Laboratories, glove-box builders and makers of small vacuum chambers need a hand-worked butterfly valve for KF40 lines at rough and medium vacuum. One gloved hand must open, shut or throttle the line. The setting must be plain at a glance and must stay put when someone knocks the handle. The gas is air, nitrogen or argon with some pump vapour, and flows either way. Users change worn seals themselves with hand tools. Surfaces under vacuum must wipe clean and trap no gas.

Each port takes a standard KF40 clamp and centering ring (ISO 2861): outside 55 mm, recess 41.2 by 2.5 mm, rim 3 mm, back 15°, neck at most 44.5 mm. The clamps reach 40 mm from the pipe's axis, and the handle must pass over them.

We make vacuum fittings, with our own milling, turning, welding, sheet-metal work and polishing. Outside suppliers offer extrusions, plastic and rubber mouldings, castings, springs, forgings, plating and standard hardware.

| Target | Value |
|---|---|
| Yearly volume | 1,500 |
| Length between port faces | at most 75 mm |
| Handle's reach from the valve's centre, any position | at most 150 mm |
| Height above the pipe's axis | at most 90 mm |
| Narrowest opening, disc aside | at least 28 mm |
| Mass | at most 1.3 kg |
| Pressure | 1 bar to 1e-4 mbar; 1 bar across the shut valve, either way |
| Leak, through and outward | at most 1e-6 mbar l/s |
| Held settings | open, shut and at least one between |
| Push on the grip, sideways or down | 100 N without damage or slipping |
| Effort to release a setting, if that is a separate action | at most 45 N |
| Effort to turn it, at the grip | at most 50 N |
| Service temperature | 0 to 80 °C |
| Life between seal changes | at least 1,000 cycles |

---

**What loads the valve**

One bar on a disc of 36 mm is 0.1 N/mm² x 1,018 mm² = 102 N, which is little. The hand is the harder case. With the grip 112 mm from the stem, and 4.5 mm further out when released, 100 N gives 11.7 N m. That may twist the stem if the disc jams, bend it if someone leans on the grip, or press on the end stops. I take 205 MPa as the yield of 304 stainless steel.

**One rubber ring for every seal**

The valve must seal across the bore, at two stems and at any joint in the body. An O-ring round the disc's rim would run into the stems. Moving it clear means offsetting the disc by at least the stem's radius, 6 mm, which leaves stem and disc side by side in the stream. A one-piece body would also need the disc fastened to a separate stem inside the vacuum, where screw threads trap gas.

So I split the body across the pipe and clamp one moulded FKM seat between the halves. The disc and both stems are then one piece, and once the handle is off, four screws open the valve for a seal change.

The seat is 19 mm wide and the two pockets together are 16 mm deep, so the plates meet metal to metal at 16% squeeze. A vacuum O-ring usually gets 20 to 28%. Here the free seat holds the plates 3 mm apart, and an M5 x 25 screw through 23 mm leaves only 2 mm for its nut. At 28% the screw would not reach. The seat is 47 mm across in a 48 mm pocket, so squeezed rubber has somewhere to go besides the bore. Lips in grooves keep it from being drawn inward, and four flutes vent those grooves to the air side.

**A disc that seals while it turns**

The disc's rim is part of a 36 mm sphere, in a seat bore moulded at 35.2 mm. Flat shoulders 16.5 mm from the axis press 0.8 mm into lands on the seat, at every angle. The stems are 11.9 mm in seat holes of 11.2 mm, which makes a second seal.

Under 1 bar the bending at the disc's middle is 51 N x (31 - 7.6) mm = 1,190 N mm. Taken as a plate only 3 mm thick, 36 x 3² / 6 = 54 mm³, that is 22 MPa.

Acetal bushes carry the stems with 0.1 mm of play. Their collars sit in keyways cut in both halves, so they also line up the body and no dowels are needed.

**A lock that a knock cannot beat**

A sprung ball in a notch is the simple way to hold a lever. It would have to hold against 100 N at the grip and yet slip at 50 N, so it cannot serve. Release needs a movement of its own.

The handle is therefore a rod that slides through a hub on the stem. A spring pushes its 5 mm tip into a hole in a fixed housing. Pulling the knob 4.5 mm draws the tip inside the housing's bore, and the rod can swing. Holes at 0, 30, 60 and 90° give two throttling positions. The rod lies parallel to the disc, so along the pipe means open.

Locked, 100 N at 112 mm puts 11,200 / 13.25 = 845 N on the tip. Over its 5 by 2 mm bearing land that is 85 MPa.

The spring has 2.5 active coils of 1.2 mm wire at 12.8 mm mean diameter, about 3.45 N/mm. Fitted 6 mm short of its free length it gives 21 N, and 36 N when pulled.

**Carrying the hand's load into the body**

The housing's two legs straddle both plates, 20 mm of steel in a 20.15 mm slot, so it cannot turn and needs no screws. The rod passes 0.33 mm above the floor of its cutaway and keeps it down. The ends of the cutaway stop the rod at 0 and 90°.

The hub drives the stem through a 9.5 mm square. Taking the stem's square as a round bar of 9.44 mm, 16 x 11,700 / (π x 9.44³) = 71 MPa in shear. Below the square the hub's mouth fits the round stem, which takes a lean on the knob: 11,650 N mm / 165 mm³ = 71 MPa. The rod is worse off where it leaves the hub: 100 N x 104 mm / 96 mm³ = 108 MPa. A single M5 set screw in a dimple holds the handle on the stem.

The rod's height follows from this stack. Bush, round seat, square and chip undercut lie below the spring chamber, which puts the rod 62.5 mm above the pipe's axis.

**How the pieces are made at 1,500 a year**

- The body halves are alike, so 3,000 a year share one forging die. A blank cut from 78 mm bar weighs 1.25 kg for a half of about 0.34 kg. The forging is turned from both ends, then milled for channels, keyways and holes.
- The disc is investment cast in 304, because its lens and blended bosses are slow to mill. Stems and rim are turned, and the square is milled.
- The seat is compression moulded, with core pins for the stem holes. One plug forms bore and lands, so no flash crosses a seal.
- Housing, hub, rod and bushes are turned from bar. The hub is 303, which cuts freely and is slower to gall on the 304 rod and housing. Its blind socket needs the undercut, where the broach's chips break off.
- The knob is phenolic, compression moulded round a turned brass insert.
- M5 x 25 cap screws, M5 nuts and the M5 x 8 cone-point set screw are bought. The spring is coiled from stainless wire to order.

**Putting it together**

Pass the long stem through the greased seat and ease the seat over the short stem. Slide on the bushes, bed the set in one half and close the other. Start the four nuts and tighten crosswise.

Grease the hub and put the spring on the rod. Feed the rod through the hub from the wide end and screw on the knob. With the rod pulled, slip the hub into the housing. Lower this handle onto the stem until the hub stands on the upper bush, then fit the set screw through the hole in the housing. Cycle the valve and leak test it.

**Check against the brief**

- Volume: met; every process above suits 1,500 valves a year.
- Ports: met, cut to the KF40 sizes, with a 42 mm neck.
- Length: met, 66 mm.
- Reach: met, 112 + 15.5 + 4.5 = 132 mm with the knob pulled.
- Height: met, 78.2 mm over the knob's ribs.
- Clamps: met; the knob's underside is 46.8 mm from the pipe's axis, 6.8 mm clear.
- Opening: met, 31.4 mm between the seat's lands as moulded. Squeezed rubber takes a few tenths.
- Mass: met, about 1.1 kg.
- Pressure: strength met at 22 MPa in the disc, against 205 MPa at yield; sealing both ways to be tested.
- Leak and 1,000 cycles: to be tested.
- Held settings: met, four.
- 100 N push: rod and stem hold with a factor of at least 1.6; shear in the stem's square, 71 MPa against about 118 MPa at yield, comes closest. The stops are the weak spot, estimated to yield at their roots at 17 N m against 11.7 N m. To be tested.
- Freeing effort: to be tested. The spring takes 36 N, which leaves 9 N for friction.
- Turning effort: to be tested. An estimated 3.5 N m when greased is 30 N at the grip.
- Temperature: the materials allow it; the acetal bushes set the limit, at about 90 °C. Leak and turning effort at 0 and 80 °C are to be tested.
- Seal change: met, with one set screw and four body screws.
- One gloved hand: a single grip on the 31 mm knob pulls and swings the rod; to be tried in gloves.
- Gas and cleaning: 304 and FKM suit these gases and pump-oil vapour. No thread or blind hole faces the vacuum; whether the squeezed seat leaves a crevice at the throat is to be checked on the first valve.

I accept one trade-off: nothing returns the disc by itself; the spring returns only the rod. Two points stay open. The seat's squeeze is low for vacuum, so the finish of its pockets matters; if the valve leaks, it needs shallower pockets and longer body screws. The rod slides steel on steel without a liner and must not run dry; the cycle test must give a greasing interval, or the hub needs a liner.

design.py (build123d, millimetres) builds the pieces and their assembly, and ends with product, the parts list, where each made piece names the folder of its shop programs. Its other words: bodies: what moves as one, the first standing still; joins: how the copies of a body hold; joints: a tree, each at 0 in the pose drawn; after: joints that move first; holds_by: the pair that keeps a setting, or hand, or load; stops: copies that meet at the end of a range; springs: their two ends; order: each copy with the way it comes from, and how far; show: about six seconds of the product at work; stands: false if it is held, hung or bolted down; mounted: what a wall, door or bench holds; part_of: the larger machine; yearly: how many are made in a year; spec: the ratings, loads, sizes and flows of such a product; turn: leaves its place by turning; aside: pushed off its place meanwhile.

FILE: design.py
"""Manual KF40 butterfly valve with a pull handle. The pipe runs along y, the stem along z; the valve stands open."""
from math import cos, radians, sin, sqrt, tan

from build123d import *


# KF40 flange, ISO 2861
FLANGE_D, FLANGE_RIM, FLANGE_TAPER = 55, 3, 15
RECESS_D, RECESS_DEPTH = 41.2, 2.5

# Body half; lengths run from the joint face
BODY_D, PLATE_T, HALF_L, BORE_D = 78, 10, 33, 37
BOSS_D, BOSS_END, NECK_D, NECK_START = 55, 14.5, 42, 20
BOSS_FILLET, NECK_FILLET = 1, 2
THROAT_D, THROAT_START, THROAT_END = 35, 9, 12.5  # the bore narrows toward the seat
EDGE, FINE_EDGE = 0.5, 0.2
FLAT_H = 37.5
BOLT_CIRCLE, BOLT_HOLE_D, BOLT_ANGLES = 69, 5.2, (45, 135, 225, 315)
POCKET_D, POCKET_DEPTH = 48, 8
GROOVE_D, GROOVE_W, GROOVE_DEPTH, GROOVE_ROUND = POCKET_D - 0.4, 3, 11.5, 1  # takes the seat's lip
CHANNEL_D = 14  # holds a bush at each stem
KEYWAY_H, KEYWAY_W, KEYWAY_L, KEYWAY_DEPTH, KEYWAY_R = 31, 6, 21, 8.2, 2.5  # the bushes' collars register the halves here
RIM_START = HALF_L - FLANGE_RIM
NECK_END = RIM_START - (FLANGE_D - NECK_D) / 2 * tan(radians(FLANGE_TAPER))
FLANGE = [(FLANGE_D / 2 - FINE_EDGE, HALF_L), (FLANGE_D / 2, HALF_L - FINE_EDGE)]
NECK = [(FLANGE_D / 2, RIM_START), (NECK_D / 2, NECK_END, NECK_FILLET), (NECK_D / 2, NECK_START, NECK_FILLET), (BOSS_D / 2, BOSS_END)]
BOSS = [(BOSS_D / 2, PLATE_T, BOSS_FILLET), (BODY_D / 2 - EDGE, PLATE_T)]
PLATE = [(BODY_D / 2, PLATE_T - EDGE), (BODY_D / 2, FINE_EDGE), (BODY_D / 2 - FINE_EDGE, 0)]
POCKET = [(POCKET_D / 2 + EDGE, 0), (POCKET_D / 2, 2 * EDGE), (POCKET_D / 2, POCKET_DEPTH),
          (THROAT_D / 2, POCKET_DEPTH, EDGE)]
THROAT = [(THROAT_D / 2, THROAT_START), (BORE_D / 2, THROAT_END)]
RECESS = [(BORE_D / 2, HALF_L - RECESS_DEPTH), (RECESS_D / 2, HALF_L - RECESS_DEPTH), (RECESS_D / 2, HALF_L)]

# Disc and bushes; heights run from the pipe's axis
DISC_D, DISC_RIM_T = 36, 3
DISC_T, LENS_R, RIM_ROUND = 5, 17.2, 0.8  # the cast nose beyond the lens is turned to size and polished round
SHOULDER_H, DISC_BOSS_D, DISC_BOSS_RIM = 16.5, 15, 2
DISC_NOSE_H, DISC_NOSE_R, DISC_BOSS_FILLET = 4, 2, 4
BUSH_D, BUSH_BORE, BUSH_L = CHANNEL_D - 0.05, 12, 13.4
BUSH_COLLAR_D, BUSH_COLLAR_W = 16, KEYWAY_W - 0.05
STEM_D, PIVOT_END, STEM_TOP = BUSH_BORE - 0.1, -32, 53.5
SQUARE, SQUARE_PLAY, SQUARE_FOOT = 9.5, 0.06, 42.5
LEAD_IN, LEAD_ANGLE = 1.4, 30  # at both ends and under each flat, for the seat and the hub
DIMPLE_D, DIMPLE_DRILL, DIMPLE_DEPTH = 4, 2, 1.6  # takes the set screw's point
STEM_FLAT, LEAD_L = (SQUARE - SQUARE_PLAY) / 2, LEAD_IN / tan(radians(LEAD_ANGLE))

# Seat, drawn as moulded: the pockets' floors squeeze it by 16%, which spreads it out to their walls
SEAT_SQUEEZE, SEAT_SIDE_SQUEEZE, LAND_SQUEEZE = 0.4, 1.5, 0.8
SEAT_ROOM = 0.5  # round the seat, takes up the squeezed rubber
SEAT_HOLE_D, SEAT_BEVEL = 11.2, 1.3
LAND_BLEND = 8  # keeps the rubber on the disc's rim where land and bore meet
SCALLOP_R, SCALLOP_DEPTH = 14, 1.15  # keeps the squeeze beside the stems to 25%
LIP_PLAY, LIP_END = 0.2, 11.3
VENT_D, VENTS = 1.5, 4  # open the lips' grooves to the air
SEAT_D, SEAT_BORE = POCKET_D - 2 * SEAT_ROOM, DISC_D - 2 * SEAT_SQUEEZE
SEAT_SIDE, LAND_H = POCKET_DEPTH + SEAT_SIDE_SQUEEZE, SHOULDER_H - LAND_SQUEEZE

# Housing and hub; heights run from the pipe's axis
HOUSING_D, HOUSING_BORE, LEG_END, HANDLE_TOP = 31, 25, 33.5, 72
PLAY, SLOT_PLAY = 0.1, 0.15
SLOT_W, HUB_D = 2 * PLATE_T + SLOT_PLAY, HOUSING_BORE - PLAY
HUB_FOOT = KEYWAY_H + BUSH_L / 2  # the hub stands on the upper bush
ROD_H, GUIDE_D = 62.5, 10
CUTAWAY_BACK = GUIDE_D / 2  # with the rod flat on a stop its tip faces an end hole; both stops alike
CUTAWAY_FLOOR, CUTAWAY_FILLET, STOP_END, STOP_RELIEF = 57.2, 1, 14.2, 20
SWING, LOCK_STEP, LOCK_HOLE_D = 90, 30, 5.2
LOCK_ANGLES = [270 - a for a in range(0, SWING + 1, LOCK_STEP)]
KEY_HOLE_D, SET_SCREW_H, SET_SCREW_ANGLE = 8, 47, 225
SET_SCREW_D, SET_SCREW_PITCH, SET_SCREW_L, SET_SCREW_TIP = 5, 0.8, 8, 1.25  # M5
JOURNAL_D, JOURNAL_DEPTH = 12, 5  # rides on the round stem, which takes a lean on the knob
SOCKET_DEPTH, PILOT_D, PILOT_DEPTH = 13, 9.8, 16.3
UNDERCUT_D, UNDERCUT_W = 14, 3  # the broach's chips break off here
CHAMBER_D, CHAMBER_END = 14.5, 6  # holds collar, spring and their grease
STOP_FLARE = (HOUSING_D, -CUTAWAY_BACK - (HOUSING_D - STOP_END) * tan(radians(STOP_RELIEF)))
STOPS = [STOP_FLARE[::-1], (-CUTAWAY_BACK, STOP_END), (-CUTAWAY_BACK, -CUTAWAY_BACK), (STOP_END, -CUTAWAY_BACK), STOP_FLARE]

# Pull rod, spring and knob; lengths run from the stem's axis
ROD_D, TIP_D, TIP_END = GUIDE_D - 0.06, 5, -16
TIP_NOSE_D, TIP_LAND = 4.7, 2  # the nose finds the hole and the parallel land bears in it
COLLAR_D, COLLAR_FRONT, COLLAR_BACK = CHAMBER_D - PLAY, -10.2, -6
PULL, SLEEVE_D = 4.5, 11  # the sleeve's end stops the pull
THREAD_D, THREAD_PITCH, THREAD_L, RELIEF_D, RELIEF_W = 8, 1.25, 12, 6.2, 2.5  # M8
SPRING_D, SPRING_WIRE, SPRING_COILS, SPRING_FREE = 14, 1.2, 2.5, 18
KNOB_D, KNOB_AT, KNOB_FLAT = 31, 112, 14.3
RIBS, RIB_D, RIB_L, RIB_RISE = 64, 1.2, 3, 0.2
INSERT_D, INSERT_L, INSERT_SINK = 11.5, 20, 1.3
INSERT_THREAD_L, CORE_D, CORE_L = 14, 6.8, 16.5
WAIST_D, WAIST_W = 10, 3  # keys the insert in the knob
MOUTH_D = 10.3
TIP_ROOT = -sqrt(HOUSING_BORE**2 - TIP_D**2) / 2
SPRING_L = CHAMBER_END - COLLAR_BACK
INSERT_FACE = INSERT_SINK - KNOB_FLAT
ROD_SHOULDER = KNOB_AT + INSERT_FACE
ROD_END = ROD_SHOULDER + THREAD_L
TIP = [(TIP_NOSE_D / 2 - EDGE, TIP_END), (TIP_NOSE_D / 2, TIP_END + EDGE), (TIP_D / 2, TIP_ROOT - TIP_LAND), (TIP_D / 2, TIP_ROOT),
       (COLLAR_D / 2, COLLAR_FRONT, EDGE)]
SHANK = [(COLLAR_D / 2, COLLAR_BACK, EDGE), (SLEEVE_D / 2, COLLAR_BACK), (SLEEVE_D / 2, CHAMBER_END - PULL), (ROD_D / 2, CHAMBER_END - PULL),
         (ROD_D / 2, ROD_SHOULDER), (THREAD_D / 2, ROD_SHOULDER), (THREAD_D / 2, ROD_END - 2 * EDGE), (THREAD_D / 2 - 2 * EDGE, ROD_END)]

AXIS_H = BODY_D / 2


def outline(corners):
    """A half section through corners (r, z), or (r, z, fillet radius)."""
    with BuildSketch(Plane.XZ) as section:
        Polygon(*[c[:2] for c in corners], align=None)
        for r, z, radius in (c for c in corners if len(c) == 3):
            fillet(section.vertices().sort_by_distance((r, z, 0))[0], radius)
    return section.sketch


def radial(angle, height):
    """A plane on the stem's axis that faces outward at this angle."""
    return Plane((0, 0, height), x_dir=(0, 0, 1), z_dir=(cos(radians(angle)), sin(radians(angle)), 0))


def make_body_half():
    """The pipe runs along z from the joint face, the stem along y."""
    outer, inner = GROOVE_D / 2, GROOVE_D / 2 - GROOVE_W
    groove = [(outer, POCKET_DEPTH), (outer, GROOVE_DEPTH, EDGE), (inner, GROOVE_DEPTH, EDGE), (inner, POCKET_DEPTH, GROOVE_ROUND)]
    section = outline(FLANGE + NECK + BOSS + PLATE + POCKET[:-1] + groove + POCKET[-1:] + THROAT + RECESS)
    with BuildPart() as half:
        revolve(section)
        Cylinder(CHANNEL_D / 2, 2 * BODY_D, rotation=(90, 0, 0), mode=Mode.SUBTRACT)
        with BuildSketch():
            with GridLocations(0, 2 * KEYWAY_H, 1, 2):
                RectangleRounded(KEYWAY_L, KEYWAY_W, KEYWAY_R)
        extrude(amount=KEYWAY_DEPTH, mode=Mode.SUBTRACT)
        with PolarLocations(BOLT_CIRCLE / 2, len(BOLT_ANGLES), BOLT_ANGLES[0]):
            Hole(BOLT_HOLE_D / 2)
        split(bisect_by=Plane.XZ.offset(-FLAT_H))
    return half.part


def make_seat():
    """The pipe runs along z, the stem along y."""
    lip = GROOVE_D / 2 - GROOVE_W + LIP_PLAY
    side = [(SEAT_BORE / 2, POCKET_DEPTH), (SEAT_BORE / 2 + SEAT_BEVEL, SEAT_SIDE, 2 * EDGE), (lip, SEAT_SIDE, EDGE), (lip, LIP_END, EDGE),
            (SEAT_D / 2 - LIP_PLAY, LIP_END, EDGE), (SEAT_D / 2, POCKET_DEPTH - EDGE)]
    section = outline(side + [(r, -z, *rest) for r, z, *rest in reversed(side)])
    with BuildPart() as scallop:
        with BuildSketch(Plane.XZ):
            with Locations((0, SEAT_SIDE - SCALLOP_DEPTH + SCALLOP_R)):
                Circle(SCALLOP_R)
        extrude(amount=SEAT_D, both=True)
        Cylinder(lip - LIP_PLAY / 2, 2 * SCALLOP_R, mode=Mode.INTERSECT)
        fillet(scallop.edges().filter_by(GeomType.BSPLINE), EDGE)
        mirror(about=Plane.XY)
    with BuildSketch() as opening:
        Circle((SEAT_BORE + PLAY) / 2)
        Rectangle(SEAT_D, 2 * LAND_H, mode=Mode.INTERSECT)
        fillet(opening.edges().filter_by(GeomType.LINE).vertices(), LAND_BLEND)
    with BuildPart() as seat:
        revolve(section)
        add(scallop, mode=Mode.SUBTRACT)
        with BuildSketch():  # flat lands seal on the disc's bosses at every angle
            Circle(SEAT_BORE / 2)
            add(opening, mode=Mode.SUBTRACT)
        extrude(amount=POCKET_DEPTH, both=True)
        with BuildSketch(*[radial(a, 0).offset(LAND_H) for a in (90, 270)]):  # pads fill the channels up to the bushes
            Circle(BUSH_D / 2)
        extrude(amount=KEYWAY_H - BUSH_L / 2 - LAND_H)
        Cylinder(SEAT_HOLE_D / 2, BODY_D, rotation=(90, 0, 0), mode=Mode.SUBTRACT)
        with PolarLocations(SEAT_D / 2, VENTS, 180 / VENTS):
            Hole(VENT_D / 2)
    return seat.part


def disc_blank(stock=0):
    """Lens, bosses and stems; with stock on stems and shoulders it is the casting. The stem runs along z, the lens faces x."""
    stems = [outline([(0, way * DISC_NOSE_H), (DISC_NOSE_R, way * DISC_NOSE_H, DISC_NOSE_R),
                      (DISC_BOSS_D / 2, way * (SHOULDER_H - DISC_BOSS_RIM), DISC_BOSS_FILLET),
                      (DISC_BOSS_D / 2, way * (SHOULDER_H + stock), FINE_EDGE), (STEM_D / 2 + stock, way * (SHOULDER_H + stock)),
                      (STEM_D / 2 + stock, end + way * stock), (0, end + way * stock)])
             for way, end in ((1, STEM_TOP), (-1, PIVOT_END))]
    with BuildPart() as blank:
        with BuildSketch() as lens:
            with BuildLine():
                face = TangentArc((DISC_T / 2, 0), (DISC_RIM_T / 2, LENS_R), tangent=(0, 1))
                mirror(about=Plane.YZ)
                TangentArc(face @ 1, (-DISC_RIM_T / 2, LENS_R), tangent=face % 1)
                Line((-DISC_T / 2, 0), (DISC_T / 2, 0))
            make_face()
            if not stock:
                Circle(DISC_D / 2, mode=Mode.INTERSECT)
                fillet(lens.vertices().group_by(Axis.Y)[-1], RIM_ROUND)
        revolve(axis=Axis.X)
        Box(BODY_D, BODY_D, 2 * (SHOULDER_H + stock), mode=Mode.INTERSECT)
        for section in stems:
            revolve(section)
    return blank.part


def make_disc():
    # The pivot's centre hole is left undrawn
    blank = disc_blank()
    with BuildPart() as disc:
        add(blank)
        for k in (0, -1):
            end = disc.faces().sort_by(Axis.Z)[k]
            chamfer(end.edges(), LEAD_IN, LEAD_L, reference=end)
        with BuildSketch(*[Plane.XZ.rotated((0, 0, SET_SCREW_ANGLE + a)) for a in range(0, 360, 90)]):
            Polygon((STEM_FLAT, STEM_TOP), (STEM_FLAT, SQUARE_FOOT), (STEM_FLAT + LEAD_IN, SQUARE_FOOT - LEAD_L),
                    (STEM_FLAT + LEAD_IN, STEM_TOP), align=None)
        extrude(amount=STEM_D, both=True, mode=Mode.SUBTRACT)
        with Locations(radial(SET_SCREW_ANGLE, SET_SCREW_H).offset(STEM_FLAT)):
            CounterSinkHole(DIMPLE_DRILL / 2, DIMPLE_D / 2, DIMPLE_DEPTH, 90)
    return disc.part


def make_bush():
    """Round its middle."""
    with BuildPart() as bush:
        Cylinder(BUSH_D / 2, BUSH_L)
        Cylinder(BUSH_COLLAR_D / 2, BUSH_COLLAR_W)
        Hole(BUSH_BORE / 2)
    return bush.part


def make_housing():
    """Stands on its legs' ends."""
    with BuildPart() as cutaway:
        with BuildSketch(Plane.XY.offset(CUTAWAY_FLOOR - LEG_END)):
            Polygon(*STOPS, (HOUSING_D, HOUSING_D), align=None)
        extrude(amount=HOUSING_D)
        fillet(cutaway.edges().group_by(Axis.Z)[0], CUTAWAY_FILLET)
    with BuildPart() as housing:
        with BuildSketch():
            Circle(HOUSING_D / 2)
        extrude(amount=HANDLE_TOP - LEG_END)
        chamfer(housing.edges().filter_by(GeomType.CIRCLE), EDGE)
        Hole(HOUSING_BORE / 2)
        Box(2 * HOUSING_D, SLOT_W, 2 * (FLAT_H - LEG_END), mode=Mode.SUBTRACT)
        add(cutaway, mode=Mode.SUBTRACT)
        with BuildSketch(*[radial(a, ROD_H - LEG_END) for a in LOCK_ANGLES]):
            Circle(LOCK_HOLE_D / 2)
        with BuildSketch(radial(SET_SCREW_ANGLE, SET_SCREW_H - LEG_END)):
            Circle(KEY_HOLE_D / 2)
        extrude(amount=HOUSING_D, mode=Mode.SUBTRACT)
    return housing.part


def make_hub():
    """Stands on its socket's mouth; the rod runs along y."""
    with BuildPart() as hub:
        with BuildSketch():
            Circle(HUB_D / 2)
        extrude(amount=HANDLE_TOP - HUB_FOOT)
        chamfer(hub.edges().filter_by(GeomType.CIRCLE), EDGE)
        with BuildSketch():
            Circle(PILOT_D / 2)
        extrude(amount=PILOT_DEPTH, mode=Mode.SUBTRACT)
        with BuildSketch():
            Circle(JOURNAL_D / 2)
        extrude(amount=JOURNAL_DEPTH, mode=Mode.SUBTRACT)
        chamfer(hub.faces().sort_by(Axis.Z)[0].inner_wires()[0].edges(), FINE_EDGE)
        with BuildSketch(Plane.XY.offset(SOCKET_DEPTH)):
            Circle(UNDERCUT_D / 2)
        extrude(amount=UNDERCUT_W, mode=Mode.SUBTRACT)
        with BuildSketch():
            Rectangle(SQUARE, SQUARE, rotation=SET_SCREW_ANGLE)
        extrude(amount=SOCKET_DEPTH, mode=Mode.SUBTRACT)
        with BuildSketch(radial(90, ROD_H - HUB_FOOT)):
            Circle(GUIDE_D / 2)
        with BuildSketch(radial(270, ROD_H - HUB_FOOT).offset(-CHAMBER_END)):
            Circle(CHAMBER_D / 2)
        with BuildSketch(radial(SET_SCREW_ANGLE, SET_SCREW_H - HUB_FOOT)):
            Circle(SET_SCREW_D / 2)
        extrude(amount=HUB_D, mode=Mode.SUBTRACT)
        chamfer(hub.faces().filter_by(Plane.XZ)[0].inner_wires()[0].edges(), FINE_EDGE)
    return hub.part


def make_pull_rod():
    """Along z, with z = 0 where it crosses the stem's axis."""
    # The threaded end's centre hole is left undrawn
    section = outline([(0, TIP_END), *TIP, *SHANK, (0, ROD_END)])
    with BuildPart() as rod:
        revolve(section)
        with BuildSketch(Plane.XY.offset(ROD_SHOULDER)):
            Circle(ROD_D)
            Circle(RELIEF_D / 2, mode=Mode.SUBTRACT)
        extrude(amount=RELIEF_W, mode=Mode.SUBTRACT)
    return rod.part


def make_spring():
    with BuildPart() as spring:
        with BuildSketch():
            Circle(SPRING_D / 2)
            Circle(SPRING_D / 2 - SPRING_WIRE, mode=Mode.SUBTRACT)
        extrude(amount=SPRING_L)
    return spring.part


def insert_blank():
    with BuildPart() as blank:
        with BuildSketch():
            Circle(INSERT_D / 2)
        extrude(amount=INSERT_L)
        with BuildSketch(Plane.XY.offset(INSERT_L / 2)):
            Circle(INSERT_D)
            Circle(WAIST_D / 2, mode=Mode.SUBTRACT)
        extrude(amount=WAIST_W / 2, both=True, mode=Mode.SUBTRACT)
    return blank.part


def make_knob_insert():
    blank = insert_blank()
    with BuildPart() as insert:
        add(blank)
        with BuildSketch():
            Circle(THREAD_D / 2)
        extrude(amount=INSERT_THREAD_L, mode=Mode.SUBTRACT)
        with BuildSketch():
            Circle(CORE_D / 2)
        extrude(amount=CORE_L, mode=Mode.SUBTRACT)
    return insert.part


def make_knob():
    """Round the ball's centre; the rod enters from -z."""
    room = insert_blank()
    with BuildPart() as knob:
        Sphere(KNOB_D / 2)
        with PolarLocations(KNOB_D / 2 + RIB_RISE - RIB_D / 2, RIBS, 180 / RIBS):
            Cylinder(RIB_D / 2, RIB_L)
        split(bisect_by=Plane.XY.offset(-KNOB_FLAT))
        with Locations((0, 0, INSERT_FACE)):
            add(room, mode=Mode.SUBTRACT)
            Cylinder(MOUTH_D / 2, 2 * INSERT_SINK, mode=Mode.SUBTRACT)
    return knob.part


def make_body_screw():
    """ISO 4762 M5 x 25 with a knurled head."""
    with BuildPart() as screw:
        with Locations((0, 0, 2.5)):
            Cylinder(4.25, 5)
        with Locations((0, 0, -12.5)):
            Cylinder(2.5, 25)
        ends = screw.edges().group_by(Axis.Z)
        chamfer(ends[0] + ends[-1], EDGE)
        with BuildSketch(Plane.XY.offset(5)):
            RegularPolygon(2, 6, major_radius=False)
        extrude(amount=-3, mode=Mode.SUBTRACT)
        with BuildSketch():
            with PolarLocations(5.2, 36, 5):
                Circle(1)
        extrude(amount=5, mode=Mode.SUBTRACT)
    return screw.part


def make_nut():
    """ISO 4032 M5."""
    section = outline([(2.5, 0.3), (2.8, 0), (3.9, 0), (4.7, 0.5), (4.7, 4.2), (3.9, 4.7), (2.8, 4.7), (2.5, 4.4)])
    with BuildPart() as nut:
        with BuildSketch():
            RegularPolygon(4, 6, major_radius=False)
        extrude(amount=4.7)
        revolve(section, mode=Mode.INTERSECT)
    return nut.part


def make_set_screw():
    """ISO 4027 M5 x 8, cone point."""
    with BuildPart() as screw:
        with BuildSketch():
            Circle(SET_SCREW_D / 2)
        extrude(amount=-SET_SCREW_L)
        chamfer(screw.edges().group_by(Axis.Z)[0], (SET_SCREW_D - SET_SCREW_TIP) / 2)
        with BuildSketch():
            RegularPolygon(1.25, 6, major_radius=False)
        extrude(amount=-2, mode=Mode.SUBTRACT)
    return screw.part


if __name__ == "__main__":
    half, bush, screw, nut = make_body_half(), make_bush(), make_body_screw(), make_nut()
    centre = Pos(0, 0, AXIS_H)
    front, back = centre * Rot(90, 0, 0), centre * Rot(0, 0, 180) * Rot(90, 0, 0)
    rod = centre * Pos(0, 0, ROD_H) * Rot(-90, 0, 0)
    bolts = [Rot(0, 0, a) * Pos(BOLT_CIRCLE / 2, 0, PLATE_T) * Rot(0, 0, 30) for a in BOLT_ANGLES]
    set_screw = radial(SET_SCREW_ANGLE, SET_SCREW_H).offset(STEM_FLAT - (DIMPLE_D - SET_SCREW_TIP) / 2 + SET_SCREW_L).location
    assembly = Compound(children=[
        front * half,  # Body half-1
        back * half,  # Body half-2
        front * make_seat(),  # Seat-1
        centre * make_disc(),  # Disc-1
        *[centre * Pos(0, 0, z) * bush for z in (KEYWAY_H, -KEYWAY_H)],  # Bush
        *[back * place * screw for place in bolts],  # Body screw
        *[front * place * nut for place in bolts],  # Nut
        centre * Pos(0, 0, LEG_END) * make_housing(),  # Housing-1
        centre * Pos(0, 0, HUB_FOOT) * make_hub(),  # Hub-1
        centre * set_screw * make_set_screw(),  # Set screw-1
        rod * make_pull_rod(),  # Pull rod-1
        rod * Pos(0, 0, COLLAR_BACK) * make_spring(),  # Spring-1
        rod * Pos(0, 0, ROD_SHOULDER) * make_knob_insert(),  # Knob insert-1
        rod * Pos(0, 0, KNOB_AT) * make_knob(),  # Knob-1
    ])

STAINLESS = "stainless steel 304"
HUB_STEEL = "stainless steel 303"  # free-cutting, and slower to gall on the 304 rod and housing
ROD_Z = AXIS_H + ROD_H
PULLED = ["Pull rod-1", "Knob insert-1", "Knob-1"]
WETTED = ["Body half-1", "Body half-2", "Seat-1", "Disc-1"]
product = {
    "name": "KF40 manual butterfly valve",
    "yearly": 1500,
    "pieces": {
        "Body half": {"folder": "body_half", "material": STAINLESS, "finish": "polished stainless steel"},
        "Seat": {"folder": "seat", "material": "rubber FKM", "finish": "black rubber"},
        "Disc": {"folder": "disc", "material": STAINLESS, "finish": "polished stainless steel"},  # cast as CF8
        "Bush": {"folder": "bush", "material": "acetal (POM)", "finish": "white plastic"},
        "Housing": {"folder": "housing", "material": STAINLESS, "finish": "brushed stainless steel"},
        "Hub": {"folder": "hub", "material": HUB_STEEL, "finish": "brushed stainless steel"},
        "Pull rod": {"folder": "pull_rod", "material": STAINLESS, "finish": "brushed stainless steel", "threads": [
            {"male": True, "d": THREAD_D, "pitch": THREAD_PITCH, "from": [0, 0, ROD_SHOULDER + RELIEF_W], "to": [0, 0, ROD_END]}]},
        "Spring": {"folder": "spring", "material": STAINLESS, "finish": "stainless steel"},  # hard-drawn wire
        "Knob insert": {"folder": "knob_insert", "material": "brass C360", "finish": "brass", "threads": [
            {"male": False, "d": THREAD_D, "pitch": THREAD_PITCH, "from": [0, 0, 0], "to": [0, 0, INSERT_THREAD_L]}]},
        "Knob": {"folder": "knob", "material": "bakelite", "finish": "glossy black plastic"},
        "Body screw": {"bought": "ISO4762 M5x25", "material": STAINLESS, "finish": "stainless steel"},
        "Nut": {"bought": "ISO4032 M5", "material": STAINLESS, "finish": "stainless steel"},
        "Set screw": {"bought": "ISO4027 M5x8", "material": STAINLESS, "finish": "stainless steel", "threads": [
            {"male": True, "d": SET_SCREW_D, "pitch": SET_SCREW_PITCH, "from": [0, 0, 0],
             "to": [0, 0, (SET_SCREW_D - SET_SCREW_TIP) / 2 - SET_SCREW_L]}]},
    },
    "bodies": {"body": ["Body half-1"], "disc": ["Disc-1", "Hub-1", "Set screw-1", "Spring-1"], "rod": PULLED},
    "joins": [["Knob-1", "Knob insert-1", "overmould"]],  # the set screw and the rod's thread also take removable threadlocker
    "joints": [
        {"name": "turn", "type": "hinge", "on": "body", "moves": "disc", "at": [0, 0, AXIS_H], "axis": [0, 0, -1],
         "range": [0, SWING], "after": {"pull": PULL}, "holds_by": ["Pull rod-1", "Housing-1"]},
        # The round rod can also spin about its own axis
        {"name": "pull", "type": "slide", "on": "disc", "moves": "rod", "at": [0, 0, ROD_Z], "axis": [0, 1, 0], "range": [0, PULL]},
    ],
    "stops": [
        {"joint": "turn", "at": 0, "between": ["Pull rod-1", "Housing-1"]},
        {"joint": "turn", "at": SWING, "between": ["Pull rod-1", "Housing-1"]},
        {"joint": "pull", "at": 0, "between": ["Pull rod-1", "Housing-1"]},
        {"joint": "pull", "at": PULL, "between": ["Pull rod-1", "Hub-1"]},
    ],
    "springs": [{"copy": "Spring-1", "from": ["rod", [0, COLLAR_BACK, ROD_Z]], "to": ["disc", [0, CHAMBER_END, ROD_Z]]}],
    "order": [
        {"put": ["Body half-1"]},
        {"group": "trim", "steps": [
            {"put": ["Disc-1"]},
            # Wiped with PFPE vacuum grease, slid down the long stem and squeezed oval over the pivot
            {"put": ["Seat-1"], "from": [0, 0, 1], "travel": 80},
            {"put": ["Bush-1"], "from": [0, 0, 1], "travel": 35},
            {"put": ["Bush-2"], "from": [0, 0, -1], "travel": 20}]},
        {"put": ["@trim"], "from": [0, 1, 0], "travel": 30},
        {"put": ["Body half-2"], "from": [0, 1, 0], "travel": 30},
        {"put": [f"Body screw-{n}" for n in range(1, 5)], "from": [0, 1, 0], "travel": 50},
        {"put": [f"Nut-{n}" for n in range(1, 5)], "from": [0, -1, 0], "travel": 30},
        {"group": "handle", "steps": [
            {"put": ["Hub-1"]},  # chamber, guide and outside take PTFE anti-seize grease
            {"put": ["Spring-1"], "from": [0, -1, 0], "travel": 30},
            {"put": ["Pull rod-1"], "from": [0, -1, 0], "travel": 130},
            # The knob is moulded round its insert, not pushed on
            {"group": "ball", "steps": [{"put": ["Knob insert-1"]}, {"put": ["Knob-1"], "from": [0, 1, 0], "travel": 30}]},
            {"put": ["@ball"], "from": [0, 1, 0], "travel": 20},  # the rod's collar stands out of the hub, held in a collet
            {"put": ["Housing-1"], "from": [0, 0, -1], "travel": 40, "aside": {copy: [0, PULL, 0] for copy in PULLED}}]},
        {"put": ["@handle"], "from": [0, 0, 1], "travel": 25},
        {"put": ["Set screw-1"], "from": list(radial(SET_SCREW_ANGLE, 0).z_dir), "travel": 20},
    ],
    "show": [
        {"move": {"pull": PULL}, "seconds": 0.5}, {"move": {"turn": SWING}, "seconds": 1.6}, {"move": {"pull": 0}, "seconds": 0.6},
        {"move": {"pull": PULL}, "seconds": 0.8}, {"move": {"turn": 0}, "seconds": 1.6}, {"move": {"pull": 0}, "seconds": 0.6},
    ],
    "stands": False,
    "mounted": ["Body half-1", "Body half-2"],
    "part_of": "vacuum line",
    "spec": {
        "size": [BODY_D, HALF_L + KNOB_AT + KNOB_D / 2, ROD_Z + KNOB_D / 2],
        "grams": 1100,
        "mates": [["Body half-1", "KF40 flange", [0, -HALF_L, AXIS_H], [0, -1, 0]],
                  ["Body half-2", "KF40 flange", [0, HALF_L, AXIS_H], [0, 1, 0]]],
        "vacuum": WETTED, "wetted": WETTED, "meets": ["air", "N2", "Ar"], "mbar": 1e-4, "bar": 1, "bake_c": 80, "range_c": [0, 80],
        "lubricants": {"Seat-1": "PFPE vacuum grease", "Hub-1": "PTFE anti-seize grease", "Pull rod-1": "PTFE anti-seize grease"},
        "flows": [{"of": "air", "bar": 1, "in": [0, 4 - HALF_L, AXIS_H], "out": [0, HALF_L - 4, AXIS_H],
                   "open": {"turn": 0}, "shut": {"turn": SWING}}],
        "loads": [{"joint": "turn", "newton_metres": 13}, {"joint": "pull", "newtons": 40}, {"in": "Body half-1", "bar": 1}],
    },
}
